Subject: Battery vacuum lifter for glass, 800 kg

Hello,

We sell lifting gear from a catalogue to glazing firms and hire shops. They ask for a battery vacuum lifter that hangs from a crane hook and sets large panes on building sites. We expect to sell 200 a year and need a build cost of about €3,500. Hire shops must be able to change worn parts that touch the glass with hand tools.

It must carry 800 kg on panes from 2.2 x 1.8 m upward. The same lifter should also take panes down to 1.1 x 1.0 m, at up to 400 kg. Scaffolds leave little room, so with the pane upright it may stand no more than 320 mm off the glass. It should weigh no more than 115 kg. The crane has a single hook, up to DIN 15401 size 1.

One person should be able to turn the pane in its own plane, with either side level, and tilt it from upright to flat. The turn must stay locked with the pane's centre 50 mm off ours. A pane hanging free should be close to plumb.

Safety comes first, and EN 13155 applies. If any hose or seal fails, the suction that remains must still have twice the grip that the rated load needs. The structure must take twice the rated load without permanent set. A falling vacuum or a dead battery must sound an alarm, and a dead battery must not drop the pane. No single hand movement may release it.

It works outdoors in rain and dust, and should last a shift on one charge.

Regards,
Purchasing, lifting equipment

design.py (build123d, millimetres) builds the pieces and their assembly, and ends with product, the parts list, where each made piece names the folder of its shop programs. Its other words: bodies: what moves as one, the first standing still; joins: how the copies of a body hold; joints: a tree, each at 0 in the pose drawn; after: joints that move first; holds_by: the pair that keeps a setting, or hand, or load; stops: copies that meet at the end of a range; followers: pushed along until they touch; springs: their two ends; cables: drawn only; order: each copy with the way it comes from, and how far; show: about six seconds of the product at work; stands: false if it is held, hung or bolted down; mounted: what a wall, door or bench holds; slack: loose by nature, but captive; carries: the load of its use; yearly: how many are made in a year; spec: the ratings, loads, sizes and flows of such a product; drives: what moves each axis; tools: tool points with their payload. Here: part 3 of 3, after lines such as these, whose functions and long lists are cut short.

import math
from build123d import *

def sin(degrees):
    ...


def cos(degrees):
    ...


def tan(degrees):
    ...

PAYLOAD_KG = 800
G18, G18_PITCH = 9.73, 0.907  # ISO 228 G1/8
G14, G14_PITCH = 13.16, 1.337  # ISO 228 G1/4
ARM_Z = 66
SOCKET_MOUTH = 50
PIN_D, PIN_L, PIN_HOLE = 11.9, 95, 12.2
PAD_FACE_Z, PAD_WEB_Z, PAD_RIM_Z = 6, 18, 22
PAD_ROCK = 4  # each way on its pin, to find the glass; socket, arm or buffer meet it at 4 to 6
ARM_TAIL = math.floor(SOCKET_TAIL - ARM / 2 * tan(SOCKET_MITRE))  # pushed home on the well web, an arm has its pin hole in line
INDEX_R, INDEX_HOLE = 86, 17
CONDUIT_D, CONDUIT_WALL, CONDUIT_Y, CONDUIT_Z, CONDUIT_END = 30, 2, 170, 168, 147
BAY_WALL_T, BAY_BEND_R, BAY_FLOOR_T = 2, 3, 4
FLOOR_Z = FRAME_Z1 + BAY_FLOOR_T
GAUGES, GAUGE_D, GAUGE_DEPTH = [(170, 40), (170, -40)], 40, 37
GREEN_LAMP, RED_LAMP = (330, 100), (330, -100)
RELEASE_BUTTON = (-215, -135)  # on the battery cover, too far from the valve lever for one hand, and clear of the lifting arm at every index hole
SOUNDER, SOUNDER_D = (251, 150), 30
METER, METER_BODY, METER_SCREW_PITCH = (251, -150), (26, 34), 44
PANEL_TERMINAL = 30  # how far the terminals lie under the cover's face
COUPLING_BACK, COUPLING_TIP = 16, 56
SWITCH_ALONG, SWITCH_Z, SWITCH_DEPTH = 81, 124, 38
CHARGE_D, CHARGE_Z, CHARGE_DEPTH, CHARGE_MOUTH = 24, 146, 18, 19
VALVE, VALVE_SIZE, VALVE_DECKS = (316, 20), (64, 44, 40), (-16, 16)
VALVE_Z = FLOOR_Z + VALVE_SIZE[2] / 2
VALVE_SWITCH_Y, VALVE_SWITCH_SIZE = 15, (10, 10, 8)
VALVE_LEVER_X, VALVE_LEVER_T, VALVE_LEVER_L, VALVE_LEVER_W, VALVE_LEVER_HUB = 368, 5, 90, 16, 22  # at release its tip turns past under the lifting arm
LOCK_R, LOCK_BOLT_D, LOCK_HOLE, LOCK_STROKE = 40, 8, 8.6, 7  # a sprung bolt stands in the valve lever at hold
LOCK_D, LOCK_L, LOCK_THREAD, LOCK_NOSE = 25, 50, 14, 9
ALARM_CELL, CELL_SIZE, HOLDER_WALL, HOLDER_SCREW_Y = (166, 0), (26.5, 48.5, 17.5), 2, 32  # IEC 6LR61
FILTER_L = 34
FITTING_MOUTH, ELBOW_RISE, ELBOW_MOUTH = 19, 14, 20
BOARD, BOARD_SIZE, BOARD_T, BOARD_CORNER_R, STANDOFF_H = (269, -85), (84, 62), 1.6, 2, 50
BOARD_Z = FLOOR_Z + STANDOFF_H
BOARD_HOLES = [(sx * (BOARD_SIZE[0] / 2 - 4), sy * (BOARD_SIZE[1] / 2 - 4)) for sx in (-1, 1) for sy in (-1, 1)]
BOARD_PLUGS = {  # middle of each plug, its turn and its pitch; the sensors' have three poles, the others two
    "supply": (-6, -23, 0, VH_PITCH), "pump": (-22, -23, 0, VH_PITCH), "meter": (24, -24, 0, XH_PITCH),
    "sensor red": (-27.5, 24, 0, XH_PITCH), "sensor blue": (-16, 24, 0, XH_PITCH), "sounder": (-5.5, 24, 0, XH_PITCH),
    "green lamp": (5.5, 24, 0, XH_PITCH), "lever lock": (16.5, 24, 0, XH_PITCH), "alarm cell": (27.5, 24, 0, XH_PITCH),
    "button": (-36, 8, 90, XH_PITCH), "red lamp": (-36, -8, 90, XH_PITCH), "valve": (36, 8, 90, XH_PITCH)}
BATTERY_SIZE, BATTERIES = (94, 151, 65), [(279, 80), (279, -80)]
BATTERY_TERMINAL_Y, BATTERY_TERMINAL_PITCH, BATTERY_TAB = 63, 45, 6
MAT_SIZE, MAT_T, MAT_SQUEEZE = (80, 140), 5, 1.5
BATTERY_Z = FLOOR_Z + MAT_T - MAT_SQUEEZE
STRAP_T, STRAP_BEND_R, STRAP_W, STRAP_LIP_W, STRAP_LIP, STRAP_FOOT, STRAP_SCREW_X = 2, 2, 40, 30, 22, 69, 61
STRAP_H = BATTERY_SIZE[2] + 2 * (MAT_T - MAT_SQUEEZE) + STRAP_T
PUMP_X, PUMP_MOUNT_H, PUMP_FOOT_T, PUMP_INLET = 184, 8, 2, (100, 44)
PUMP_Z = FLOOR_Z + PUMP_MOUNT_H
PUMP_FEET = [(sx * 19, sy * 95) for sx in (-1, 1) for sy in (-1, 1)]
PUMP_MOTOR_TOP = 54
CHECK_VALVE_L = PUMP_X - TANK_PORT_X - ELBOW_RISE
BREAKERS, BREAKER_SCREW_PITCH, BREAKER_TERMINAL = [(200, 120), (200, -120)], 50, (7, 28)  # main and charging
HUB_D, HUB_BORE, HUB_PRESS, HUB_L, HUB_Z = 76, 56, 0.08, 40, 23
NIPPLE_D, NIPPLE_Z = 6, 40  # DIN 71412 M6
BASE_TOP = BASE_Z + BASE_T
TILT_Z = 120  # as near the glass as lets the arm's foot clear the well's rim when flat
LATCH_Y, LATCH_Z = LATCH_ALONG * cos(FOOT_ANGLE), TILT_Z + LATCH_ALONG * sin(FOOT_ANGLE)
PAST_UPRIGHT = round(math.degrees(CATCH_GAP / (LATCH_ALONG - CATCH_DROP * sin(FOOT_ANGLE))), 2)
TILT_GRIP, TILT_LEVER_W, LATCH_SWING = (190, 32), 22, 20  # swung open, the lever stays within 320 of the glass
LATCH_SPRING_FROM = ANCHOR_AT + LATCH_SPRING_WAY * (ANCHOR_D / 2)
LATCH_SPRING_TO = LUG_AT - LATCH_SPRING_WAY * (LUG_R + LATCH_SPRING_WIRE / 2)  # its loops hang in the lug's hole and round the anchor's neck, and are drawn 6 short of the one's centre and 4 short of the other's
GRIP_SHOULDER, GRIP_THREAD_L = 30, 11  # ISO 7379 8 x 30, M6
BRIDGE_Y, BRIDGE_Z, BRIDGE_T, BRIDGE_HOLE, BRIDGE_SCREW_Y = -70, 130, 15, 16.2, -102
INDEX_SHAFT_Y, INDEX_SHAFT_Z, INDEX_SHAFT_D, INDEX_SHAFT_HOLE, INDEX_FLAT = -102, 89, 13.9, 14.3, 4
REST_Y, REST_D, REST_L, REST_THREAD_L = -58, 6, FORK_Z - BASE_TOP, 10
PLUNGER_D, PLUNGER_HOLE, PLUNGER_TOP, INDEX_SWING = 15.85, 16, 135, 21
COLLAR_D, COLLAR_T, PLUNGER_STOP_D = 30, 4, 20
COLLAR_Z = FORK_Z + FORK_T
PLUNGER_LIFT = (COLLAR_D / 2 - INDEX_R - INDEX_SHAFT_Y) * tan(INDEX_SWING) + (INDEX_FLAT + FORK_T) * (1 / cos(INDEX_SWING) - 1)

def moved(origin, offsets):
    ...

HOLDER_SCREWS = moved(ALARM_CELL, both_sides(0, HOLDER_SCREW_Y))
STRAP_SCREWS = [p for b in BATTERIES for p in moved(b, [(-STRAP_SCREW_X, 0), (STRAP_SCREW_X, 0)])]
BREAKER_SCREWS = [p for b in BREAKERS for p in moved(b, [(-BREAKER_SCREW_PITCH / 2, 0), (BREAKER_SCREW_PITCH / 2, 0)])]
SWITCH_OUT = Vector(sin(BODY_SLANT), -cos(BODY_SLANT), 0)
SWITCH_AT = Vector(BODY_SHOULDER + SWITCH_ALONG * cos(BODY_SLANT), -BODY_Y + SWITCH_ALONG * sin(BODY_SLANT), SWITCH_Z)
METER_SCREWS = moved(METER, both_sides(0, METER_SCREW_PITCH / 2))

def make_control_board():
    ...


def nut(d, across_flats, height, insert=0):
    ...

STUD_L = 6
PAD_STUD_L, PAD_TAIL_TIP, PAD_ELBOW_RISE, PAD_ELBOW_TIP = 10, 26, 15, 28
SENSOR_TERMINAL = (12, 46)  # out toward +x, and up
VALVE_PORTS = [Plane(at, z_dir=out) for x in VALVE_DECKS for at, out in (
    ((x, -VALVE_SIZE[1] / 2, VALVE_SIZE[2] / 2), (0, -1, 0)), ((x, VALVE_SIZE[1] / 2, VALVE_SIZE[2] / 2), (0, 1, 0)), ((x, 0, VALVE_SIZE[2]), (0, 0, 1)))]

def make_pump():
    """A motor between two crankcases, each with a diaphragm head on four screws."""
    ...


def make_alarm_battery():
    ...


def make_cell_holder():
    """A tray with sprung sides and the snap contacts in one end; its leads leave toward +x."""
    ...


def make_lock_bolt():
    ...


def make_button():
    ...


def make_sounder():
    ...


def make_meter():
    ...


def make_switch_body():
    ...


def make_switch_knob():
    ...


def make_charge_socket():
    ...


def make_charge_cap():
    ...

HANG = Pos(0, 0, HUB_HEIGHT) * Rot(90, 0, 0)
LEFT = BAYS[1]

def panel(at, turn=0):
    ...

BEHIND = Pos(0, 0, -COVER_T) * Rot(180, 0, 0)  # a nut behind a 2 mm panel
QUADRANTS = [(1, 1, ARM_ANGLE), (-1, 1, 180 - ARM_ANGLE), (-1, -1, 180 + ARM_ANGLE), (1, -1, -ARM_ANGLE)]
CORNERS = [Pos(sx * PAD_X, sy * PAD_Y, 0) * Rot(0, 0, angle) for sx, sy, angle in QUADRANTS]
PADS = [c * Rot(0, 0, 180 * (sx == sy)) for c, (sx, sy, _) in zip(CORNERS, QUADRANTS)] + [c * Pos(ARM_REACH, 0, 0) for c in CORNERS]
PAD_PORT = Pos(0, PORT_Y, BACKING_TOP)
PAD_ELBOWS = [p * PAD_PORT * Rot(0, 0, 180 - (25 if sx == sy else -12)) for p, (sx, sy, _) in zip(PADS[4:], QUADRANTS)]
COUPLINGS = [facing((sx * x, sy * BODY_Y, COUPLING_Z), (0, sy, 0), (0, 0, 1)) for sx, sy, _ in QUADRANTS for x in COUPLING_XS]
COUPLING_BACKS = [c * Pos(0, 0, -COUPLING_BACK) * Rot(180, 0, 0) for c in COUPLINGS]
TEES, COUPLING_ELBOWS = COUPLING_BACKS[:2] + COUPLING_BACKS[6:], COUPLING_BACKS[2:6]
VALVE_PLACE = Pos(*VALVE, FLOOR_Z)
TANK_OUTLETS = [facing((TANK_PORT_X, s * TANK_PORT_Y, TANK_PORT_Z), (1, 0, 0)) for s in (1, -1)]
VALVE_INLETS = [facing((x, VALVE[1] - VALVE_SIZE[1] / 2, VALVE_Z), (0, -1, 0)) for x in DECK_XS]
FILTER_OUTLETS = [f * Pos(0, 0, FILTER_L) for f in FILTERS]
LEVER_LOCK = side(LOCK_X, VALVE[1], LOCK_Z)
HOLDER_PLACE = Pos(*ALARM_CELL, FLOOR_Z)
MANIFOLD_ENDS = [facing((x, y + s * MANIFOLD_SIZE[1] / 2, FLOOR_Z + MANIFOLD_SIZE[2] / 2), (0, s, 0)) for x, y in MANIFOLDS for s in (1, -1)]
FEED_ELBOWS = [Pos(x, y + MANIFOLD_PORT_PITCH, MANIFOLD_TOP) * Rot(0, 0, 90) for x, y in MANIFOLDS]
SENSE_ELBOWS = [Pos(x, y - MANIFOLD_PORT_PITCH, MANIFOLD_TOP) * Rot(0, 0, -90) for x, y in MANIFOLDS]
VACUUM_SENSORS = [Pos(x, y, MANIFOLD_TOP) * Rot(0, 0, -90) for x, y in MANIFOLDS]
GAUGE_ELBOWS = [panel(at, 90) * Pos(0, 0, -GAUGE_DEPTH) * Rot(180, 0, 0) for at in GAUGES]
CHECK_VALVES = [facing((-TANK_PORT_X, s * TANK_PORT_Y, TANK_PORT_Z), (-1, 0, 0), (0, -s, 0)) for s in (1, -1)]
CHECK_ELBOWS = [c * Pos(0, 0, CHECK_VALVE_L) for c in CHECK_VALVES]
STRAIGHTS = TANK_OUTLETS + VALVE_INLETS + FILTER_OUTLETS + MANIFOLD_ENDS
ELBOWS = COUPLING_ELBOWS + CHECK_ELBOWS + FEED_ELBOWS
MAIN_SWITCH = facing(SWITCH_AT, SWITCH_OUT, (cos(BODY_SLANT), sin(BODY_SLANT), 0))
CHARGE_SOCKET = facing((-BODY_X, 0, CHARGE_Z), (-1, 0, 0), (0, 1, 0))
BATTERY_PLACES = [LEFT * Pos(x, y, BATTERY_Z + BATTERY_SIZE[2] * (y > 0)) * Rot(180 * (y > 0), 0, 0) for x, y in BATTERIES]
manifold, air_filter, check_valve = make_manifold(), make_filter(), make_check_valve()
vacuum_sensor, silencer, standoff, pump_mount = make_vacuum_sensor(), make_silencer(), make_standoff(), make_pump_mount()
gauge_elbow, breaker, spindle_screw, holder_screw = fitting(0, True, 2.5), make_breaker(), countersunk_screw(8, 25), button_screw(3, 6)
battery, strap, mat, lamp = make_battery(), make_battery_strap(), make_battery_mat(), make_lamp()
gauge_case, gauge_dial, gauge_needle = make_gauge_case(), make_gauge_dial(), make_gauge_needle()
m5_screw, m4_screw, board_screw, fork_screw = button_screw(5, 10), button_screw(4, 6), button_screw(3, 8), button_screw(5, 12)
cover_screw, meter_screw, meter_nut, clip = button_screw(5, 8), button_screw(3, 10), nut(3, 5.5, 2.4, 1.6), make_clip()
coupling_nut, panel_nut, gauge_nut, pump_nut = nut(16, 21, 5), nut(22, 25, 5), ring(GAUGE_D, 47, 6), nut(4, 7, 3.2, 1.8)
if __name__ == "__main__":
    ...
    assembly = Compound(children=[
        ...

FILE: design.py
        HANG * LEVER_LOCK * make_lock_bolt(),  # Lock bolt-1
        HANG * LEVER_LOCK * Pos(0, 0, BAY_WALL_T) * nut(LOCK_THREAD, 19, 5),  # Solenoid nut-1
        *[HANG * place * check_valve for place in CHECK_VALVES],  # Check valve
        HANG * LEFT * Pos(PUMP_X, 0, PUMP_Z) * make_pump(),  # Pump-1
        *[HANG * LEFT * Pos(*at, FLOOR_Z) * pump_mount for at in moved((PUMP_X, 0), PUMP_FEET)],  # Pump mount
        *[HANG * LEFT * Pos(*at, PUMP_Z + PUMP_FOOT_T) * pump_nut for at in moved((PUMP_X, 0), PUMP_FEET)],  # Pump nut

        *[HANG * place * battery for place in BATTERY_PLACES],  # Battery
        *[HANG * LEFT * Pos(*at, z) * mat for z in (FLOOR_Z, FLOOR_Z + STRAP_H - STRAP_T - MAT_T) for at in BATTERIES],  # Battery mat
        *[HANG * LEFT * Pos(*at, FLOOR_Z) * strap for at in BATTERIES],  # Battery strap
        *[HANG * LEFT * Pos(*at, FLOOR_Z + STRAP_T) * m4_screw for at in STRAP_SCREWS],  # Strap screw
        HANG * LEFT * Pos(*BREAKERS[0], FLOOR_Z) * breaker,  # Breaker-1
        HANG * LEFT * Pos(*BREAKERS[1], FLOOR_Z) * breaker,  # Charge breaker-1
        *[HANG * LEFT * Pos(*at, FLOOR_Z + 2) * m4_screw for at in BREAKER_SCREWS],  # Breaker screw
        HANG * CHARGE_SOCKET * make_charge_socket(),  # Charge socket-1
        HANG * CHARGE_SOCKET * BEHIND * nut(CHARGE_D, 28, 5),  # Charge socket nut-1
        HANG * CHARGE_SOCKET * make_charge_cap(),  # Charge cap-1
        HANG * HOLDER_PLACE * make_cell_holder(),  # Cell holder-1
        HANG * HOLDER_PLACE * Pos(0, 0, HOLDER_WALL) * make_alarm_battery(),  # Alarm battery-1
        *[HANG * Pos(*at, FLOOR_Z + HOLDER_WALL) * holder_screw for at in HOLDER_SCREWS],  # Holder screw
        HANG * MAIN_SWITCH * make_switch_body(),  # Main switch-1
        HANG * MAIN_SWITCH * make_switch_knob(),  # Switch knob-1
        *[HANG * Pos(*at, FLOOR_Z) * standoff for at in moved(BOARD, BOARD_HOLES)],  # Standoff
        HANG * Pos(*BOARD, BOARD_Z) * make_control_board(),  # Control board-1
        *[HANG * Pos(*at, BOARD_Z + BOARD_T) * board_screw for at in moved(BOARD, BOARD_HOLES)],  # Board screw
        *[HANG * panel(at) * gauge_case for at in GAUGES],  # Gauge
        *[HANG * panel(at) * gauge_dial for at in GAUGES],  # Gauge dial
        *[HANG * panel(at) * gauge_needle for at in GAUGES],  # Gauge needle
        *[HANG * panel(at) * BEHIND * gauge_nut for at in GAUGES],  # Gauge nut
        HANG * panel(GREEN_LAMP) * lamp,  # Green lamp-1
        HANG * panel(RED_LAMP) * lamp,  # Red lamp-1
        HANG * panel(RELEASE_BUTTON) * make_button(),  # Release button-1
        *[HANG * place * BEHIND * panel_nut for place in (panel(GREEN_LAMP), panel(RED_LAMP), panel(RELEASE_BUTTON), MAIN_SWITCH)],  # Panel nut
        HANG * panel(SOUNDER) * make_sounder(),  # Sounder-1
        HANG * panel(SOUNDER) * BEHIND * nut(SOUNDER_D, 34, 5),  # Sounder nut-1
        HANG * panel(METER) * make_meter(),  # Battery meter-1
        *[HANG * panel(at) * Pos(0, 0, 4) * meter_screw for at in METER_SCREWS],  # Meter screw
        *[HANG * panel(at) * BEHIND * meter_nut for at in METER_SCREWS],  # Meter nut
    ])


# ======================================================================== hoses and wires

def point(*p):
    return [round(c, 2) for c in (HANG * Pos(*p)).position]


def way(*v):
    x, y, z = Vector(*v).normalized()
    return [round(x, 4), round(-z, 4), round(y, 4)]


def lead(place, at, out, length):
    """The first two corners of a line that leaves a part."""
    return [(place * Pos(Vector(at) + Vector(out) * k)).position for k in (0, length)]


def straight_out(place, length, mouth=FITTING_MOUTH):
    return lead(place, (0, 0, mouth), (0, 0, 1), length)


def branch_out(place, length, mouth=(ELBOW_MOUTH, ELBOW_RISE)):
    return lead(place, (mouth[0], 0, mouth[1]), (1, 0, 0), length)


def rounded(corners, radius):
    """Points and directions along a polyline whose corners are bent to a radius."""
    corners = [Vector(c) for c in corners]
    ways = [(b - a).normalized() for a, b in zip(corners, corners[1:])]
    line = [(corners[0], ways[0])]
    for corner, before, after in zip(corners[1:], ways, ways[1:]):
        turn = before.get_angle(after)
        if turn > 1:
            reach, bulge = radius * tan(turn / 2), radius / cos(turn / 2) - radius
            line += [(corner - before * reach, before), (corner + (after - before).normalized() * bulge, (before + after).normalized()),
                     (corner + after * reach, after)]
    line.append((corners[-1], ways[-1]))
    return [line[0]] + [b for a, b in zip(line, line[1:-1]) if min((b[0] - a[0]).length, (b[0] - corners[-1]).length) > 2] + [line[-1]]


def cable(d, finish, line, end="frame"):
    return {"d": d, "finish": finish, "through": [[end if k == len(line) - 1 else "frame", point(p), way(v)] for k, (p, v) in enumerate(line)]}


HOSE_FINISH = {"red": "#a8321e plastic", "blue": "#23388c plastic"}  # polyurethane


def hose(colour, start, between, stop, d=8, end="frame", bend=3.15):
    return cable(d, HOSE_FINISH[colour], rounded(start + between + stop[::-1], bend * d), end)


def wire(colour, *corners):
    return cable(3, f"{colour} plastic", rounded(corners, 10))


def plug(name, pole=0):
    """pole: -1 for plus, 1 for minus, 0 between them."""
    x, y, turn, pitch = BOARD_PLUGS[name]
    return Vector(BOARD[0] + x + pole * pitch / 2 * cos(turn), BOARD[1] + y + pole * pitch / 2 * sin(turn), BOARD_Z + BOARD_T)


def leads(name, height, between, stop, d=2, colours=("red", "black")):
    """All leads of a part, side by side from their plug on the board; plus comes first."""
    start, apart, lines = plug(name), plug(name, 1) - plug(name, -1), [[] for _ in colours]
    for p, v in rounded([start, (start.X, start.Y, height), *between, *stop[::-1]], 4.2 * d + (len(colours) - 2) * d):
        apart = (apart - v * apart.dot(v)).normalized() * apart.length
        for k, line in enumerate(lines):
            line.append((p + apart * (k - (len(colours) - 1) / 2), v))
    return [cable(d, f"{colour} plastic", line) for colour, line in zip(colours, lines)]


def terminal(at, turn, reach=9.5):
    return branch_out(panel(at, turn), 10, (reach, -PANEL_TERMINAL))


def battery_tab(battery, upper):
    x, y = BATTERIES[battery]
    z = BATTERY_Z + (BATTERY_SIZE[2] + (1 if upper else -1) * BATTERY_TERMINAL_PITCH) / 2
    return lead(LEFT, (x - BATTERY_SIZE[0] / 2 - BATTERY_TAB, y - math.copysign(BATTERY_TERMINAL_Y, y), z), (-1, 0, 0), 10.5)


def breaker_tab(breaker, s):
    x, y = BREAKERS[breaker]
    return lead(LEFT, (x + s * BREAKER_TERMINAL[0], y, FLOOR_Z + BREAKER_TERMINAL[1]), (0, 0, 1), 12)


def flowing(start, between, stop):
    """Points and directions along a long hose that lies in one free curve."""
    points = [start[0], *map(Vector, between), stop[0]]
    ways = [start[1] - start[0], *[(c - b).normalized() + (b - a).normalized() for a, b, c in zip(points, points[1:], points[2:])], stop[0] - stop[1]]
    return list(zip(points, ways))


def pad_hoses():
    """Each inner pad is on the other circuit than its outer neighbour; the hoses pass under the handrail, and stay below the lifting eye's sweep."""
    hoses = []
    for k, (sx, sy, _) in enumerate(QUADRANTS):
        outer, inner = ("blue", "red") if sx == sy else ("red", "blue")
        arc = [(420, 452, 94), (630, 474, 110), (750, 492, 70)] if sx == sy else [(450, 560, 56)]
        hoses.append(hose(inner, straight_out(COUPLINGS[2 * k + 1], 40, COUPLING_TIP), [], straight_out(PADS[k] * PAD_PORT, 58, PAD_TAIL_TIP), 10, f"pad {k + 1}"))
        line = flowing(straight_out(COUPLINGS[2 * k], 1, COUPLING_TIP), [(sx * x, sy * y, z) for x, y, z in [(196, 344, 78), (262, 410, 70)] + arc],
                       branch_out(PAD_ELBOWS[k], 1, (PAD_ELBOW_TIP, PAD_ELBOW_RISE)))
        hoses.append(cable(10, HOSE_FINISH[outer], line, f"pad {k + 5}"))
    return hoses


def cross_hose(colour, tee, elbow, y):
    """From a tee in the control bay, through a conduit, to a coupling of the battery bay."""
    (a, _), (b, _), z = branch_out(TEES[tee], 1), branch_out(COUPLING_ELBOWS[elbow], 1), CONDUIT_Z - 4
    return hose(colour, [a, Vector(a.X, y, z)], [], [b, Vector(b.X, y, z)])


TEE_RUN = ELBOW_RISE + ELBOW_MOUTH
HOSES = pad_hoses() + [
    cross_hose("blue", 0, 1, CONDUIT_Y - 4.3), cross_hose("red", 1, 0, CONDUIT_Y + 4.3),
    cross_hose("red", 2, 3, 4.3 - CONDUIT_Y), cross_hose("blue", 3, 2, -4.3 - CONDUIT_Y),
    hose("red", straight_out(MANIFOLD_ENDS[0], 15), [], straight_out(TEES[1], 15, TEE_RUN)),
    hose("red", straight_out(MANIFOLD_ENDS[1], 20), [], straight_out(TEES[2], 20, TEE_RUN)),
    hose("blue", straight_out(MANIFOLD_ENDS[2], 18), [(214, 110, 124)], straight_out(TEES[0], 20, TEE_RUN)),
    hose("blue", straight_out(MANIFOLD_ENDS[3], 20), [], straight_out(TEES[3], 20, TEE_RUN)),
    hose("red", straight_out(FILTER_OUTLETS[0], 45), [], branch_out(FEED_ELBOWS[0], 80)),
    hose("blue", straight_out(FILTER_OUTLETS[1], 27), [], branch_out(FEED_ELBOWS[1], 62), bend=3.1),
    # The gauges' hoses and the panel's wires lie in loops, so that the cover turns over onto the handrail with all of them connected.
    hose("red", branch_out(SENSE_ELBOWS[0], 35), [(201, -65, 165), (201, 112, 165), (154, 112, 160), (154, 22, 150)], branch_out(GAUGE_ELBOWS[1], 15), 4),
    hose("blue", branch_out(SENSE_ELBOWS[1], 65), [(199, -95, 143), (199, 95, 143)], branch_out(GAUGE_ELBOWS[0], 35), 4),
    hose("red", straight_out(TANK_OUTLETS[0], 30), [(278, 146, 146), (278, 60, 146), (278, -47, 134)], straight_out(VALVE_INLETS[0], 26)),
    hose("blue", straight_out(TANK_OUTLETS[1], 70), [], straight_out(VALVE_INLETS[1], 12)),
    *[hose(colour, branch_out(place, 9), [], lead(LEFT, (PUMP_X, s * PUMP_INLET[0], PUMP_Z + PUMP_INLET[1]), (0, s, 0), 9))
      for colour, place, s in zip(("red", "blue"), CHECK_ELBOWS, (-1, 1))]]


def through_conduit(across, above):
    """Toward the control bay, over the hoses in the lower conduit."""
    return [(s * (CONDUIT_END + 14), across - CONDUIT_Y, CONDUIT_Z + above) for s in (-1, 1)]


SWITCH_TABS = [lead(MAIN_SWITCH, (s * 5, 0, -SWITCH_DEPTH), (0, 0, -1), 11) for s in (-1, 1)]
CHARGE_TABS = [lead(CHARGE_SOCKET, (s * 4, -9.7, 2 - CHARGE_DEPTH), (0, -1, 0), 22) for s in (-1, 1)]
SENSOR_CORES = ("red", "white", "black")

WIRES = [
    wire("black", *battery_tab(0, False), (-213, 0, 124), *battery_tab(1, False)[::-1]),
    wire("red", *battery_tab(0, True), (-216, -60, 160), (-216, -100, 160), *breaker_tab(0, 1)[::-1]),
    wire("red", *breaker_tab(0, -1), (-193, -128, 166), (-178, -140, 172), *through_conduit(5, 4), (180, -132, 173), (254, -126, 166), *SWITCH_TABS[0][::-1]),
    wire("red", *SWITCH_TABS[1], (290, -121, 171), (268, -127, 171), plug("supply", -1) + Vector(0, 0, 20), plug("supply", -1)),
    wire("black", *battery_tab(1, True), (-215, -10, 184), (-195, -140, 184), *through_conduit(-5, 4), (190, -140, 184), plug("supply", 1) + Vector(0, 0, 33), plug("supply", 1)),
    wire("red", *CHARGE_TABS[1], (-240, 25, 178), (-222, 105, 178), (-195, 108, 160), *breaker_tab(1, -1)[::-1]),
    wire("red", *breaker_tab(1, 1), (-218, 100, 148), (-218, 30, 148), (-214, 4, 148), *battery_tab(0, True)[::-1]),
    wire("black", *CHARGE_TABS[0], (-240, -4, 184), (-228, 40, 184), (-212, 40, 170), *battery_tab(1, True)[::-1]),
    *leads("pump", 178, [(185, -134, 181), *through_conduit(0, 7.5)[::-1], (-184, -130, 182), (-184, -10, 182)],
           lead(LEFT, (PUMP_X, 10, PUMP_Z + PUMP_MOTOR_TOP), (0, 0, 1), 1)[:1], 2.4),
    *leads("sensor red", 171, [], branch_out(VACUUM_SENSORS[0], 20, SENSOR_TERMINAL), colours=SENSOR_CORES),
    *leads("sensor blue", 171, [], branch_out(VACUUM_SENSORS[1], 20, SENSOR_TERMINAL), colours=SENSOR_CORES),
    *leads("lever lock", 168, [(288, -20, 168)], lead(LEVER_LOCK, (0, 0, -LOCK_L), (0, 0, -1), 14)),
    *leads("alarm cell", 178, [(290, -40, 178), (215, -40, 178), (192, -8, 178), (191, 0, 150)], branch_out(HOLDER_PLACE, 10, (CELL_SIZE[0] / 2 + HOLDER_WALL, 10))),
    *leads("valve", 183, [(306, -40, 183), (316, -8, 183), (316, 37, 183)],
           lead(VALVE_PLACE, (0, VALVE_SWITCH_Y + 2, VALVE_SIZE[2] + VALVE_SWITCH_SIZE[2]), (0, 0, 1), 10)),
    *leads("sounder", 184, [(268, -20, 184), (268, 50, 184), (205, 60, 184), (205, 105, 184), (251, 100, 172)], terminal(SOUNDER, -90, 13.5)),
    *leads("green lamp", 184, [(278, -20, 184), (278, 135, 184), (300, 135, 178), (298, 100, 166)], terminal(GREEN_LAMP, 180)),
    # Under the control cover's loops, through the upper conduit, and over the pump to the battery cover.
    *leads("button", 165, [(212, -77, 165), (208, -77, 130), (148, -77, 130), (148, 122, 130), (160, 138, 165),
                           *[(s * (CONDUIT_END + 14), CONDUIT_Y, CONDUIT_Z + 6) for s in (1, -1)],
                           (-172, 150, 189), (-172, -80, 189), (-215, -80, 189), (-215, -98, 172)], terminal(RELEASE_BUTTON, 90)),
    *leads("red lamp", 189, [(190, -93, 189), (190, -118, 189), (300, -118, 189), (300, -100, 166)], terminal(RED_LAMP, 180)),
    *leads("meter", 180, [(293, -74, 180), (250, -74, 180), (250, -96, 180), (279, -96, 180), (279, -126, 180), (300, -148, 174)],
           terminal(METER, 0, METER_BODY[0] / 2))]


# ======================================================================== product

def copies(name, numbers):
    return [f"{name}-{k}" for k in (range(1, numbers + 1) if isinstance(numbers, int) else numbers)]


def made(material, finish, *names):
    return {name: {"folder": name.lower().replace(" ", "_"), "material": material, "finish": finish} for name in names}


def thread(male, d, pitch, start, end):
    return {"male": male, "d": d, "pitch": pitch, "from": list(start), "to": list(end)}


def axial(male, d, pitch, z0, z1):
    return thread(male, d, pitch, (0, 0, z0), (0, 0, z1))


def bought(name, material, finish, grams, *threads, **more):
    return {"bought": name, "material": material, "finish": finish, "grams": grams, **({"threads": list(threads)} if threads else {}), **more}


def put(names, *out, travel=60):
    return {"put": [names] if isinstance(names, str) else names, **({"from": way(*out), "travel": travel} if out else {})}


def along(place, *v):
    return tuple((place * Pos(*v)).position - place.position)


def put_along(name, places, travel, v=(0, 0, 1), first=1):
    return [put(f"{name}-{first + k}", *along(place, *v), travel=travel) for k, place in enumerate(places)]


def put_round(name, *path):
    return {"put": [name] if isinstance(name, str) else name, "path": [[x, -z, y] for x, y, z in path]}


def welds(*pairs):
    return [[a, b, "weld"] for a, b in pairs]


S235, S355, ORANGE, ZINC = "mild steel S235", "structural steel S355", "#ee7d0f paint", "zinc steel"
G18_STUD = axial(True, G18, G18_PITCH, 0, -STUD_L)
G14_STUD = axial(True, G14, G14_PITCH, 0, -PAD_STUD_L)
BARREL_22 = axial(True, 22, 1, 0, -14)
HAND_VALVE = "twin 3/2 rotary hand valve G1/8 for vacuum, open centre, detented at hold and release, with position switch 24 V 1 A"
LOCK_SOLENOID = "tubular lock solenoid 24 V 8 W, M14 nose, with 8 mm bolt sprung out"
MAIN_SWITCH_NAME = "rotary main switch 22 mm, 24 V 20 A, detented"
LOCK_PIN = "shaft lock pin 12 x 95 with spring wire clip"
COUPLING_NAME = "self-closing bulkhead quick coupling NW 7.2, with plug for 10 mm hose"
GAUGE_NAME = "panel vacuum gauge 40 mm, -100 to 0 kPa, G1/8"

PIECES = {
    **made(S355, ZINC, "Arm foot", "Arm post", "Arm head", "Knee mitre plate", "Neck mitre plate", "Head cap", "Lifting eye", "Right knee plate",
           "Left knee plate", "Pivot sleeve", "Bracket base", "Right cheek", "Left cheek", "Spindle", "Spindle cap", "Bridge", "Keeper", "Index shaft",
           "Index lever", "Extension arm", "Arm sleeve", "Pad bracket"),
    **made(S355, ORANGE, "Hub plate", "Hub sleeve", "Socket", "Side wall", "Port boss", "Tank", "Handrail"),
    **made(S235, ORANGE, "Well web", "Conduit", "Control floor", "Battery floor", "Control wall", "Battery wall", "Corner tab", "Cover tab"),
    **made(S235, ZINC, "Battery strap"),
    **made("wear steel 450 HB", "black paint", "Valve lever"),
    **made("wear steel 450 HB", ZINC, "Tilt lever", "Latch hook", "Index fork"),
    **made("alloy steel 42CrMo4", ZINC, "Tilt pin", "Catch bar", "Latch shaft", "Index plunger"),
    **made("phosphor bronze", "bronze", "Tilt bush", "Hub bush"),
    **made("spring steel", ZINC, "Latch spring"),
    **made("stainless steel 304", "stainless steel", "Index spring"),
    **made("acetal (POM)", "black plastic", "Grip"),
    **made("aluminium 5052-H32", "#e4e3ea paint", "Control cover", "Battery cover"),
    **made("aluminium 6061-T6", "aluminium", "Pad backing", "Manifold"),
    **made("rubber EPDM", "#3c3c3e rubber", "Pad rubber"),
    **made("foam", "black rubber", "Battery mat"),
    **made("FR4", "green plastic", "Control board"),
    **{name: {"bought": size, "finish": ZINC} for name, size in {
        "Latch bolt": "ISO4017 M12x120", "Latch nut": "ISO7040 M12", "Latch stop": "ISO4762 M6x12", "Grip nut": "ISO4035 M6",
        "Keeper screw": "ISO7380 M5x10", "Bridge screw": "ISO10642 M6x20", "Fork screw": "ISO7380 M5x12",
        "Shaft clip": "DIN6799 12", "Catch clip": "DIN6799 12", "Spindle screw": "ISO10642 M8x25", "Holder screw": "ISO7380 M3x6",
        "Cover screw": "ISO7380 M5x8", "Pad washer": "ISO7089 M8", "Pad screw": "ISO4762 M8x20",
        "Manifold screw": "ISO4762 M4x30", "Lever screw": "ISO7380 M5x10", "Valve screw": "ISO4762 M4x45", "Pump nut": "ISO10511 M4",
        "Strap screw": "ISO7380 M4x6", "Breaker screw": "ISO7380 M4x6", "Board screw": "ISO7380 M3x8",
        "Meter screw": "ISO7380 M3x10", "Meter nut": "ISO10511 M3"}.items()},
    "Latch washer": bought("thick washer DIN 7349 M12", "steel", ZINC, 27),
    "Grip screw": bought("shoulder screw ISO 7379 8 x 30, M6", "steel", "blackened steel", 19, axial(True, 6, 1, 0, -GRIP_THREAD_L)),
    "Rest pin": bought("hexagon standoff M6 x 15, male and female", "steel", ZINC, 11, axial(True, REST_D, 1, 0, -REST_THREAD_L),
                       axial(False, REST_D, 1, REST_L, REST_L - REST_THREAD_L)),
    "Spring anchor": bought("grooved pin with neck DIN 1469 8x20", "steel", ZINC, 7),
    "Grease nipple": bought("grease nipple DIN 71412 A M6", "steel", ZINC, 3, axial(True, NIPPLE_D, 1, 0, -5.5)),
    "Lever washer": bought("large washer ISO 7093 M5", "steel", "blackened steel", 1.5),
    "Conduit bush": bought("snap-in edge bush for 26 mm bore", "PA6", "black plastic", 1.3),
    "Arm plug": bought("ribbed tube plug 50 x 50 x 3", "HDPE", "black plastic", 14),
    "Lock pin": bought(LOCK_PIN, "steel", ZINC, 90),
    "Pin bail": bought(LOCK_PIN, "spring steel", ZINC, 16, flexible=True),
    "Pad buffer": {"bought": "FOOT 16x6", "finish": "black rubber"},
    "Pad screen": bought("filter screen 14 mm", "brass", "brass", 1.5),
    "Pad tail": bought("hose tail G1/4 for 10 mm hose", "brass", "nickel", 30, G14_STUD),
    "Pad elbow": bought("swivel hose elbow G1/4 for 10 mm hose", "brass", "nickel", 45, G14_STUD),
    "Coupling": bought(COUPLING_NAME, "brass", "nickel", 70, axial(True, 16, 1, 0, -COUPLING_BACK), axial(False, G18, G18_PITCH, -COUPLING_BACK, 8 - COUPLING_BACK)),
    "Coupling plug": bought(COUPLING_NAME, "brass", "nickel", 25),
    "Coupling nut": bought("bulkhead nut M16x1", "brass", "nickel", 8, axial(False, 16, 1, 0, 5)),
    "Tee": bought("push-in swivel run tee G1/8 for 8 mm hose", "brass", "nickel", 22, G18_STUD),
    "Elbow": bought("push-in swivel elbow G1/8 for 8 mm hose", "brass", "nickel", 16, G18_STUD),
    "Gauge elbow": bought("push-in swivel elbow G1/8 for 4 mm hose", "brass", "nickel", 14, G18_STUD),
    "Straight fitting": bought("push-in fitting G1/8 for 8 mm hose", "brass", "nickel", 12, G18_STUD),
    "Vacuum sensor": bought("vacuum sensor G1/8, 0 to -100 kPa, 5 V, output 0.5 to 4.5 V, IP67", "stainless steel", "stainless steel", 60, G18_STUD),
    "Valve body": bought(HAND_VALVE, "aluminium", "aluminium", 270,
                         *[thread(False, G18, G18_PITCH, p.origin, p.origin - p.z_dir * 8) for p in VALVE_PORTS]),
    "Valve stem": bought(HAND_VALVE, "stainless steel", "blackened steel", 70, axial(False, 5, 0.8, VALVE_LEVER_T - 0.3, VALVE_LEVER_T - 12)),
    "Filter": bought("bowl filter and water trap G1/8 with swivel union, 50 micron", "brass", "brass", 95, G18_STUD,
                     axial(False, G18, G18_PITCH, FILTER_L, FILTER_L - 8)),
    "Silencer": bought("flat sintered silencer G1/8", "brass", "brass", 7, G18_STUD),
    "Lock solenoid": bought(LOCK_SOLENOID, "steel", ZINC, 140, axial(True, LOCK_THREAD, 1, 0, LOCK_NOSE)),
    "Lock bolt": bought(LOCK_SOLENOID, "stainless steel", "blackened steel", 18),
    "Solenoid nut": bought("panel nut M14x1", "steel", "blackened steel", 6, axial(False, LOCK_THREAD, 1, 0, 5)),
    "Check valve": bought("check valve G1/8", "brass", "brass", 28, G18_STUD, axial(False, G18, G18_PITCH, CHECK_VALVE_L, CHECK_VALVE_L - 8)),
    "Pump": bought("twin-head diaphragm vacuum pump 24 V 70 W, 2 x 20 L/min, -85 kPa", "aluminium", "grey paint", 1500),
    "Pump mount": bought("rubber bobbin mount 15 x 8, M4 studs", "rubber", "black rubber", 7, axial(True, 4, 0.7, 0, -6), axial(True, 4, 0.7, PUMP_MOUNT_H, PUMP_MOUNT_H + 10)),
    "Battery": bought("sealed lead battery 12 V 7 Ah", "ABS", "dark grey plastic", 2100),
    "Breaker": bought("thermal circuit breaker (resettable fuse) 24 V 8 A", "bakelite", "black plastic", 28),
    "Charge breaker": bought("thermal circuit breaker (resettable fuse) 24 V 3 A", "bakelite", "black plastic", 28),
    "Alarm battery": bought("alkaline block battery 9 V, 6LR61", "steel", "black paint", 46),
    "Cell holder": bought("clip holder for a 9 V block, with snap contacts and leads", "PP", "black plastic", 10),
    "Charge cap": bought("sealing cap for a 19 mm socket mouth", "rubber", "black rubber", 3),
    "Charge socket": bought("panel charging socket 24 V 3 A, with sunk female contacts", "PA6", "black plastic", 20, axial(True, CHARGE_D, 1, 0, -14)),
    "Charge socket nut": bought("panel nut M24x1", "PA6", "black plastic", 2, axial(False, CHARGE_D, 1, 0, 5)),
    "Main switch": bought(MAIN_SWITCH_NAME, "PA6", "black plastic", 35, BARREL_22),
    "Switch knob": bought(MAIN_SWITCH_NAME, "PA6", "black plastic", 8),
    "Standoff": bought("hexagon standoff M3 x 50, male and female", "brass", "brass", 10, axial(True, 3, 0.5, 0, -6), axial(False, 3, 0.5, STANDOFF_H, STANDOFF_H - 8)),
    "Gauge": bought(GAUGE_NAME, "steel", "dark grey paint", 55, axial(True, GAUGE_D, 1, 0, -24), axial(False, G18, G18_PITCH, -GAUGE_DEPTH, 8 - GAUGE_DEPTH)),
    "Gauge dial": bought(GAUGE_NAME, "aluminium", "white paint", 3),
    "Gauge needle": bought(GAUGE_NAME, "aluminium", "black paint", 0.2),
    "Gauge nut": bought("panel ring nut M40x1", "PA6", "black plastic", 4, axial(False, GAUGE_D, 1, 0, 6)),
    "Green lamp": bought("green LED pilot lamp 22 mm, 24 V 0.5 W", "PC", "#18b018 plastic", 20, BARREL_22),
    "Red lamp": bought("red LED pilot lamp 22 mm, 24 V 0.5 W", "PC", "#c80a0a plastic", 20, BARREL_22),
    "Release button": bought("push button switch 22 mm with push-on tabs, normally open, 24 V 3 A", "PA6", "black plastic", 25, BARREL_22),
    "Panel nut": bought("panel nut M22x1", "PA6", "black plastic", 2, axial(False, 22, 1, 0, 5)),
    "Sounder": bought("panel buzzer 30 mm, 6 to 28 V, 0.5 W, 100 dB", "ABS", "black plastic", 30, axial(True, SOUNDER_D, 1.5, 0, -14)),
    "Sounder nut": bought("panel nut M30x1.5", "PA6", "black plastic", 3, axial(False, SOUNDER_D, 1.5, 0, 5)),
    "Battery meter": bought("LED battery charge meter 24 V 0.3 W", "ABS", "#26302a plastic", 35)}

PAD_BODIES = {f"pad {k}": [f"Pad backing-{k}", f"Pad rubber-{k}", f"Pad bracket-{k}", f"Pad screen-{k}",
                           *copies("Pad washer", range(4 * k - 3, 4 * k + 1)), *copies("Pad screw", range(4 * k - 3, 4 * k + 1)),
                           *([f"Pad tail-{k}"] if k < 5 else [f"Pad elbow-{k - 4}", f"Pad buffer-{k - 4}"])] for k in range(1, 9)}
FRAME_COUNTS = {
    "Hub plate": 1, "Hub sleeve": 1, "Hub bush": 2, "Well web": 2, "Side wall": 2, "Socket": 4, "Tank": 2, "Conduit": 2, "Conduit bush": 4, "Port boss": 4,
    "Control floor": 1, "Battery floor": 1, "Control wall": 1, "Battery wall": 1, "Corner tab": 4, "Cover tab": 4, "Handrail": 1,
    "Control cover": 1, "Battery cover": 1, "Cover screw": 8, "Extension arm": 4, "Arm sleeve": 4, "Arm plug": 4, "Lock pin": 8, "Pin bail": 8,
    "Coupling": 8, "Coupling plug": 8, "Coupling nut": 8, "Tee": 4, "Elbow": len(ELBOWS), "Straight fitting": len(STRAIGHTS), "Manifold": 2,
    "Manifold screw": 4, "Vacuum sensor": 2, "Valve body": 1, "Valve screw": 4, "Filter": 2, "Silencer": 2, "Check valve": 2, "Pump": 1,
    "Pump mount": 4, "Pump nut": 4, "Battery": 2, "Battery mat": 4, "Battery strap": 2, "Strap screw": 4, "Breaker": 1, "Breaker screw": 4,
    "Charge socket": 1, "Charge socket nut": 1, "Main switch": 1, "Standoff": 4, "Control board": 1, "Board screw": 4, "Gauge": 2, "Gauge dial": 2,
    "Gauge needle": 2, "Gauge nut": 2, "Green lamp": 1, "Red lamp": 1, "Release button": 1, "Panel nut": 4, "Sounder": 1, "Sounder nut": 1,
    "Battery meter": 1, "Meter screw": 2, "Meter nut": 2, "Gauge elbow": 4, "Grease nipple": 1, "Lock solenoid": 1, "Solenoid nut": 1,
    "Charge breaker": 1, "Charge cap": 1, "Cell holder": 1, "Alarm battery": 1, "Holder screw": 2}
KNEE_PLATES = ["Right knee plate-1", "Left knee plate-1"]
ARM_CHAIN = ["Arm foot-1", "Knee mitre plate-1", "Arm post-1", "Neck mitre plate-1", "Arm head-1"]
BODIES = {
    "lifting arm": [*ARM_CHAIN, "Head cap-1", "Lifting eye-1", *KNEE_PLATES, "Pivot sleeve-1",
                    *copies("Tilt bush", 2), "Latch stop-1", "Spring anchor-1", "Latch spring-1"],
    "latch": ["Latch shaft-1", "Tilt lever-1", "Latch hook-1", *copies("Latch washer", 2), "Latch bolt-1", "Latch nut-1", "Grip-1", "Grip screw-1", "Grip nut-1"],
    "bracket": ["Bracket base-1", "Right cheek-1", "Left cheek-1", "Catch bar-1", "Catch clip-1", "Spindle-1", "Spindle cap-1", "Tilt pin-1", "Keeper-1",
                *copies("Spindle screw", 4), *copies("Keeper screw", 2), "Bridge-1", *copies("Bridge screw", 2), "Rest pin-1"],
    "index lever": ["Index shaft-1", "Index lever-1", "Index fork-1", *copies("Fork screw", 2), "Shaft clip-1", "Grip-2", "Grip screw-2", "Grip nut-2"],
    "index plunger": ["Index plunger-1", "Index spring-1"],
    "frame": [copy for name, count in FRAME_COUNTS.items() for copy in copies(name, count)],
    "valve lever": ["Valve stem-1", "Valve lever-1", "Lever washer-1", "Lever screw-1"],
    "lock bolt": ["Lock bolt-1"],
    "switch knob": ["Switch knob-1"],
    **PAD_BODIES}

# Welds are MAG: full butt welds to the lifting arm's mitre plates, fillets elsewhere; those round tanks, conduits and port bosses are airtight.
# Screws without a lock nut get medium threadlocker, and G threads get sealant; neither is listed as a join
JOINS = [
    *welds(*zip(ARM_CHAIN, ARM_CHAIN[1:]), ("Arm head-1", "Head cap-1"), ("Arm head-1", "Lifting eye-1"),
           ("Arm foot-1", "Pivot sleeve-1"), *[(plate, tube) for plate in KNEE_PLATES for tube in ("Arm foot-1", "Arm post-1")]),
    *welds(*[("Bracket base-1", other) for other in ("Spindle-1", "Right cheek-1", "Left cheek-1")], ("Index shaft-1", "Index lever-1")),
    *welds(*[("Hub plate-1", other) for other in ("Hub sleeve-1", *copies("Well web", 2), *copies("Side wall", 2))],
           *[(tube, wall) for tube in copies("Tank", 2) + copies("Conduit", 2) for wall in copies("Side wall", 2)],
           *[(f"Port boss-{k}", f"Side wall-{1 + (k > 2)}") for k in range(1, 5)],
           *[(f"Socket-{k + 1}", other) for k, (sx, sy, _) in enumerate(QUADRANTS)
             for other in (f"Well web-{1 + (sy < 0)}", f"Side wall-{1 + (sx < 0)}", "Control floor-1" if sx > 0 else "Battery floor-1", "Handrail-1")],
           *[pair for k, bay in ((1, "Control"), (2, "Battery")) for pair in (
               (f"{bay} floor-1", f"Side wall-{k}"), (f"{bay} floor-1", f"{bay} wall-1"), (f"{bay} wall-1", f"Side wall-{k}"),
               *[(f"{tab}-{n}", f"{bay} wall-1") for tab in ("Corner tab", "Cover tab") for n in (2 * k - 1, 2 * k)])],
           *zip(copies("Extension arm", 4), copies("Arm sleeve", 4))),
    *[[bush, "Pivot sleeve-1", "press"] for bush in copies("Tilt bush", 2)],
    *[[bush, "Hub sleeve-1", "press"] for bush in copies("Hub bush", 2)],
    ["Spring anchor-1", "Arm foot-1", "press"], ["Charge cap-1", "Charge socket-1", "press"], ["Alarm battery-1", "Cell holder-1", "clamp"],
    # Edge bushes and tube plugs grip by barbs and ribs, and are drawn smooth
    *[[f"Conduit bush-{k}", f"Conduit-{n}", "press"] for k, n in ((1, 1), (2, 2), (3, 2), (4, 1))],
    *[[f"Arm plug-{k}", f"Extension arm-{k}", "press"] for k in range(1, 5)],
    # A bail swings under its pin's head and springs over the tip; a needle turns on its gauge's movement. Both come fitted
    *[[f"Pin bail-{k}", f"Lock pin-{k}", "crimp"] for k in range(1, 9)],
    *[join for k in (1, 2) for join in ([f"Gauge dial-{k}", f"Gauge-{k}", "glue"], [f"Gauge needle-{k}", f"Gauge dial-{k}", "press"])],
    *[[f"Pad rubber-{k}", f"Pad backing-{k}", "overmould"] for k in range(1, 9)],
    *[[f"Pad screen-{k}", f"Pad rubber-{k}", "press"] for k in range(1, 9)],
    *[[f"Pad buffer-{k}", f"Pad bracket-{k + 4}", "glue"] for k in range(1, 5)],
    *[[f"Battery mat-{k}", other, "glue"] for k, other in enumerate(("Battery floor-1", "Battery floor-1", "Battery strap-1", "Battery strap-2"), 1)]]

FRONT, BACK, RIGHT_SIDE, LEFT_SIDE, ABOVE, BELOW = (0, 0, 1), (0, 0, -1), (1, 0, 0), (-1, 0, 0), (0, 1, 0), (0, -1, 0)
# The ports are welded in and tapped while the side walls are loose, so that no chips stay in a tank. Both tanks are then welded
# all round, tested for leaks, and their beads dressed flush where the sockets pass, before anything else goes on.
FRAME_STEPS = [
    put("Side wall-1"), put(copies("Port boss", 2), *RIGHT_SIDE, travel=20),
    {"group": "left wall", "steps": [put("Side wall-2"), put(copies("Port boss", (3, 4)), *LEFT_SIDE, travel=20)]},
    put(copies("Tank", 2), *LEFT_SIDE), put("@left wall", *LEFT_SIDE), put(copies("Conduit", 2), *RIGHT_SIDE, travel=320),
    {"group": "well floor", "steps": [put("Hub plate-1"), put("Hub sleeve-1", *BACK), put("Well web-1", *ABOVE), put("Well web-2", *BELOW)]},
    put("@well floor", *BACK, travel=80), *put_along("Socket", CORNERS, 130, RIGHT_SIDE),
    put("Control floor-1", *RIGHT_SIDE, travel=300), put("Battery floor-1", *LEFT_SIDE, travel=300),
    put("Control wall-1", *FRONT, travel=110), put("Battery wall-1", *FRONT, travel=110),
    put(copies("Corner tab", 4) + copies("Cover tab", 4), *FRONT, travel=20), put("Handrail-1", *FRONT, travel=110),
    put("Hub bush-1", *FRONT, travel=150), put("Hub bush-2", *BACK, travel=30), put_round("Grease nipple-1", (0, 12, 0), (0, 0, -30))]
ARM_STEPS = [
    put(ARM_CHAIN[0]), *[put(piece, *ABOVE) for piece in ARM_CHAIN[1:]], put("Head cap-1", *BACK), put("Lifting eye-1", *ABOVE),
    put(KNEE_PLATES[0], *RIGHT_SIDE), put(KNEE_PLATES[1], *LEFT_SIDE), put("Pivot sleeve-1", *RIGHT_SIDE, travel=100),
    put("Tilt bush-1", *RIGHT_SIDE), put("Tilt bush-2", *LEFT_SIDE), put("Spring anchor-1", *RIGHT_SIDE), put("Latch stop-1", *RIGHT_SIDE),
    {"group": "tilt lever", "steps": [put("Tilt lever-1"), put("Grip-1", *RIGHT_SIDE), put("Grip screw-1", *RIGHT_SIDE), put("Grip nut-1", *LEFT_SIDE)]},
    put("Latch shaft-1", *RIGHT_SIDE, travel=100), put("@tilt lever", *RIGHT_SIDE), put("Latch hook-1", *LEFT_SIDE),
    put("Latch washer-2", *LEFT_SIDE), put("Latch bolt-1", *LEFT_SIDE, travel=140), put("Latch washer-1", *RIGHT_SIDE), put("Latch nut-1", *RIGHT_SIDE),
    put("Latch spring-1", *RIGHT_SIDE)]
BRACKET_STEPS = [
    put("Bracket base-1"), put("Spindle-1", *FRONT, travel=90), put(["Right cheek-1", "Left cheek-1"], *FRONT), put("Rest pin-1", *FRONT, travel=110),
    {"group": "index crank", "steps": [put("Index shaft-1"), put("Index lever-1", *LEFT_SIDE), put("Grip-2", *LEFT_SIDE), put("Grip screw-2", *LEFT_SIDE),
                                       put("Grip nut-2", *RIGHT_SIDE)]},
    put("@index crank", *LEFT_SIDE, travel=130), put("Shaft clip-1", *FRONT, travel=100), put("Index fork-1", *FRONT, travel=90),
    put(copies("Fork screw", 2), *FRONT, travel=90), put("Index plunger-1", *FRONT, travel=130), put("Index spring-1", *FRONT, travel=70),
    put("Bridge-1", *FRONT), put("Bridge screw-1", *RIGHT_SIDE), put("Bridge screw-2", *LEFT_SIDE),
    {"group": "lifting arm", "steps": ARM_STEPS}, put("@lifting arm", *FRONT, travel=90), put("Tilt pin-1", *LEFT_SIDE, travel=130),
    put("Keeper-1", *BACK), put(copies("Keeper screw", 2), *RIGHT_SIDE), put("Catch bar-1", *LEFT_SIDE, travel=130), put("Catch clip-1", *ABOVE)]
OUT_OF_BAY = (0, 0, 110)
COUPLING_STEPS = [
    *[put_round(f"Conduit bush-{k + 1}", (14 * sx, 0, 0), (0, -45 * sy, 0), OUT_OF_BAY) for k, (sx, sy) in enumerate(((1, 1), (1, -1), (-1, -1), (-1, 1)))],
    *[put([f"Coupling-{k}", f"Coupling plug-{k}"], *along(place, *FRONT), travel=30) for k, place in enumerate(COUPLINGS, 1)],
    *[put_round(f"{name}-{k}", tuple(50 * c for c in along(place, *FRONT)), OUT_OF_BAY)
      for name, places in (("Coupling nut", COUPLING_BACKS), ("Tee", TEES), ("Elbow", COUPLING_ELBOWS)) for k, place in enumerate(places, 1)]]
CONTROL_BAY_STEPS = [
    put_round(["Valve body-1", "Valve stem-1"], (-26, 0, 0), OUT_OF_BAY), put(copies("Valve screw", 4), *FRONT, travel=110),
    put(copies("Silencer", 2), *FRONT), put_round(["Lock solenoid-1", "Lock bolt-1"], (-26, 0, 0), OUT_OF_BAY), put("Solenoid nut-1", *RIGHT_SIDE),
    put("Valve lever-1", *RIGHT_SIDE), put("Lever washer-1", *RIGHT_SIDE), put("Lever screw-1", *RIGHT_SIDE),
    *[put_round(f"Filter-{k}", (0, 10, 0), (-30, 0, 0), OUT_OF_BAY) for k in (1, 2)], *put_along("Straight fitting", STRAIGHTS[:6], 15),
    put(["Main switch-1", "Switch knob-1"], *SWITCH_OUT), put("Panel nut-4", *-SWITCH_OUT, travel=40),
    put(copies("Manifold", 2), *FRONT, travel=110), put(copies("Manifold screw", 4), *FRONT, travel=110),
    *put_along("Straight fitting", MANIFOLD_ENDS, 15, first=7), put(copies("Elbow", (7, 8)) + copies("Gauge elbow", 2), *FRONT, travel=90),
    put(copies("Vacuum sensor", 2), *FRONT, travel=90), put("Cell holder-1", *FRONT, travel=110), put(copies("Holder screw", 2), *FRONT, travel=110),
    put("Alarm battery-1", *FRONT, travel=110), put(copies("Standoff", 4), *FRONT, travel=110),
    put("Control board-1", *FRONT), put(copies("Board screw", 4), *FRONT)]
BATTERY_BAY_STEPS = [
    put(["Breaker-1", "Charge breaker-1"], *FRONT, travel=110), put(copies("Breaker screw", 4), *FRONT, travel=110),
    put(copies("Check valve", 2), *LEFT_SIDE, travel=15), put(copies("Elbow", (5, 6)), *LEFT_SIDE, travel=15),
    put("Charge socket-1", *LEFT_SIDE), put("Charge socket nut-1", *RIGHT_SIDE, travel=25), put("Charge cap-1", *LEFT_SIDE),
    put(copies("Battery mat", 2), *FRONT, travel=110), put(copies("Battery", 2), *FRONT, travel=110),
    *[step for k in (1, 2) for step in ({"group": f"strap {k}", "steps": [put(f"Battery strap-{k}"), put(f"Battery mat-{k + 2}", *BACK, travel=80)]},
                                        put(f"@strap {k}", *FRONT, travel=110))],
    put(copies("Strap screw", 4), *FRONT, travel=110),
    put(copies("Pump mount", 4), *FRONT, travel=110), put("Pump-1", *FRONT, travel=110), put(copies("Pump nut", 4), *FRONT, travel=110)]
PANEL_STEPS = [
    put("Control cover-1"), *[put([f"Gauge-{k}", f"Gauge dial-{k}", f"Gauge needle-{k}"], *FRONT) for k in (1, 2)],
    put(["Green lamp-1", "Red lamp-1", "Sounder-1", "Battery meter-1"], *FRONT), put(copies("Meter screw", 2), *FRONT),
    put([*copies("Gauge nut", 2), *copies("Panel nut", 2), "Sounder nut-1", *copies("Meter nut", 2)], *BACK), put(copies("Gauge elbow", (3, 4)), *BACK)]


def pad_steps(k):
    backing, rubber, bracket, screen, *rest = PAD_BODIES[f"pad {k}"]
    washers, screws, fittings = rest[:4], rest[4:8], rest[8:]
    return [{"group": f"pad {k}", "steps": [put(backing), put(rubber, *BACK), put(screen, *BACK), put(bracket, *FRONT),
                                            put(washers, *FRONT), put(screws, *FRONT), put(fittings, *FRONT)]},
            put(f"@pad {k}", *BACK, travel=90), put([f"Lock pin-{k}", f"Pin bail-{k}"], *along(PADS[k - 1], *ABOVE), travel=PIN_L + 10)]


def arm_steps(k):
    out, across = along(CORNERS[k - 1], *RIGHT_SIDE), along(CORNERS[k - 1], *ABOVE)
    return [{"group": f"arm {k}", "steps": [put(f"Extension arm-{k}"), put(f"Arm sleeve-{k}", *across, travel=70), put(f"Arm plug-{k}", *out)]},
            put(f"@arm {k}", *out, travel=ARM_TAIL + SOCKET_MOUTH + 20)]


ORDER = [
    *FRAME_STEPS, *COUPLING_STEPS, *CONTROL_BAY_STEPS, *BATTERY_BAY_STEPS,
    {"group": "panel", "steps": PANEL_STEPS}, put(["@panel"], *FRONT, travel=70), {"group": "battery panel", "steps": [put("Battery cover-1"), put("Release button-1", *FRONT), put("Panel nut-3", *BACK)]},
    put("@battery panel", *FRONT, travel=70), put(copies("Cover screw", 8), *FRONT),
    {"group": "head", "steps": BRACKET_STEPS}, put("@head", *FRONT, travel=200), put("Spindle cap-1", *BACK), put(copies("Spindle screw", 4), *BACK),
    *[step for k in range(1, 5) for step in arm_steps(k)],
    *[step for k in range(1, 9) for step in pad_steps(k)]]

product = {
    "name": "Eight-pad vacuum glass lifter, 800 kg",
    "yearly": 200,
    "pieces": PIECES,
    "bodies": BODIES,
    "joins": JOINS,
    "joints": [
        {"name": "tilt latch", "type": "hinge", "on": "lifting arm", "moves": "latch", "at": point(0, LATCH_Y, LATCH_Z), "axis": way(*RIGHT_SIDE), "range": [0, LATCH_SWING]},
        # The tilt has no drive or damper: the hooks hold it upright, and flat it hangs under the pin. A loaded hook does not open, so the pane's
        # lower edge is pushed out first and then led down by hand, with about 200 N for each 200 kg; over 400 kg it is tilted on trestles by the crane.
        {"name": "tilt", "type": "hinge", "on": "lifting arm", "moves": "bracket", "at": point(0, 0, TILT_Z), "axis": way(*LEFT_SIDE), "range": [-PAST_UPRIGHT, 90],
         "after": {"tilt latch": LATCH_SWING}, "holds_by": ["Tilt lever-1", "Catch bar-1"]},
        {"name": "index lever", "type": "hinge", "on": "bracket", "moves": "index lever", "at": point(0, INDEX_SHAFT_Y, INDEX_SHAFT_Z), "axis": way(*RIGHT_SIDE),
         "range": [0, INDEX_SWING]},
        {"name": "index plunger", "type": "slide", "on": "bracket", "moves": "index plunger", "at": point(0, -INDEX_R, BASE_TOP), "axis": way(*FRONT),
         "range": [0, PLUNGER_LIFT]},
        {"name": "rotation", "type": "hinge", "on": "bracket", "moves": "frame", "at": point(0, 0, HUB_Z + HUB_L / 2), "axis": way(*FRONT),
         "after": {"index lever": INDEX_SWING}, "holds_by": ["Index plunger-1", "Hub plate-1"]},
        {"name": "lever lock", "type": "slide", "on": "frame", "moves": "lock bolt", "at": point(LEVER_LOCK.position), "axis": way(*LEFT_SIDE),
         "range": [0, LOCK_STROKE]},
        {"name": "valve", "type": "hinge", "on": "frame", "moves": "valve lever", "at": point(*VALVE, VALVE_Z), "axis": way(*LEFT_SIDE), "range": [0, 90],
         "after": {"lever lock": LOCK_STROKE}, "holds_by": ["Lock bolt-1", "Valve lever-1"]},
        {"name": "main switch", "type": "hinge", "on": "frame", "moves": "switch knob", "at": point(SWITCH_AT), "axis": way(SWITCH_OUT), "range": [0, 90],
         "holds_by": ["Main switch-1", "Switch knob-1"]},
        *[{"name": f"pad {k} rock", "type": "hinge", "on": "frame", "moves": f"pad {k}", "at": point(place.position + Vector(0, 0, ARM_Z)),
           "axis": way(along(place, *ABOVE)), "range": [-PAD_ROCK, PAD_ROCK], "slack": True} for k, place in enumerate(PADS, 1)]],
    # The lock's solenoid is the only drive: all other axes are worked by hand.
    "drives": [{"joint": "lever lock", "by": ["Lock solenoid-1", "Lock bolt-1"], "rated": 4, "peak": 4, "speed": 70}],
    "stops": [
        {"joint": "tilt", "at": -PAST_UPRIGHT, "between": ["Arm foot-1", "Catch bar-1"]}, {"joint": "tilt", "at": 90, "between": ["Arm foot-1", "Bridge-1"]},
        *[{"joint": "tilt latch", "at": end, "between": ["Tilt lever-1", "Latch stop-1"]} for end in (0, LATCH_SWING)],
        {"joint": "index lever", "at": 0, "between": ["Index fork-1", "Rest pin-1"]},
        {"joint": "index plunger", "at": PLUNGER_LIFT, "between": ["Index plunger-1", "Bridge-1"]}],
    "followers": [{"joint": "index plunger", "between": ["Index plunger-1", "Index fork-1"], "toward": -1}],
    "springs": [
        {"copy": "Latch spring-1", "from": ["lifting arm", point(LATCH_SPRING_FROM)], "to": ["latch", point(LATCH_SPRING_TO)]},
        {"copy": "Index spring-1", "from": ["index plunger", point(0, -INDEX_R, COLLAR_Z + COLLAR_T)], "to": ["bracket", point(0, -INDEX_R, BRIDGE_Z)]}],
    # Rails: 24 V, 8 A from the two batteries in series, through the breaker and the main switch to plug "supply";
    #   5 V, 40 mA from the board's regulator for the controller and both sensors; 9 V, 20 mA from the alarm battery on plug "alarm cell".
    #   The charging socket reaches the batteries through its own 3 A breaker.
    # Pump, 3 A (9 A at start): MOSFET Q1, plug "pump", 1.5 mm2 pair through the lower conduit.
    # Vacuum sensors: analogue inputs, plugs "sensor red" and "sensor blue"; a broken lead reads as no vacuum. The weaker circuit counts:
    #   the pump starts at -68 kPa and stops at -75; above -65 the green lamp goes out, and red lamp and sounder come on.
    # The hand valve's switch, closed at hold: plug "valve". Pump and alarm rest only when it is open and both sensors read under 5 kPa.
    # Green lamp, red lamp and sounder, 20 mA each: MOSFETs Q2 to Q4 and their plugs. Battery meter: plug "meter", on 24 V.
    # With the lever at hold, the alarm battery drives the sounder through Q5 when 24 V fails, is switched off, or the controller stops.
    # Lock solenoid, 0.33 A: plug "lever lock", fed through its own fuse and the release button on plug "button".
    # Release takes both hands: the button draws the bolt, and the lever then opens the pads to the air. Without power the lever stays
    #   locked and check valves and tanks keep the vacuum; the load is set down, and each pad is vented by pulling its coupling.
    "cables": HOSES + WIRES,
    "order": ORDER,
    "show": [
        {"move": {"main switch": 90}, "seconds": 0.2}, {"move": {"lever lock": LOCK_STROKE}, "seconds": 0.1}, {"move": {"valve": 90}, "seconds": 0.2},
        {"move": {"valve": 0}, "seconds": 0.2}, {"move": {"lever lock": 0}, "seconds": 0.1}, {"light": True, "seconds": 0.2},
        {"move": {"index lever": INDEX_SWING}, "seconds": 0.3}, {"move": {"rotation": 180}, "seconds": 2}, {"move": {"index lever": 0}, "seconds": 0.3},
        {"move": {"tilt latch": LATCH_SWING}, "seconds": 0.3}, {"move": {"tilt": 90}, "seconds": 1.5}, {"move": {"tilt": 0}, "seconds": 1.2},
        {"move": {"tilt latch": 0}, "seconds": 0.3}],
    "stands": False,
    "mounted": ["Lifting eye-1"],  # it swings free on the crane hook until the load's centre lies under it
    "tools": [{"on": "Hub plate-1", "at": point(0, 0, PAD_FACE_Z), "payload_kg": PAYLOAD_KG}],
    "carries": [{"on": copies("Pad backing", 8), "newtons": round(9.81 * PAYLOAD_KG)}],
    "spec": {"size": [1996, 282, 1600], "grams": 103000,
             "volts": 24, "watts": 80,
             "flows": [{"of": "air", "bar": 0.7, "bore": 4, "in": point(inlet.position), "out": point(outlet.position)} for inlet, outlet in (
                 (MANIFOLD_ENDS[0] * Pos(0, 0, FITTING_MOUTH - 8), FEED_ELBOWS[0] * Pos(ELBOW_MOUTH - 8, 0, ELBOW_RISE)),
                 (PAD_ELBOWS[0], PAD_ELBOWS[0] * Pos(PAD_ELBOW_TIP - 10, 0, PAD_ELBOW_RISE)))]}}
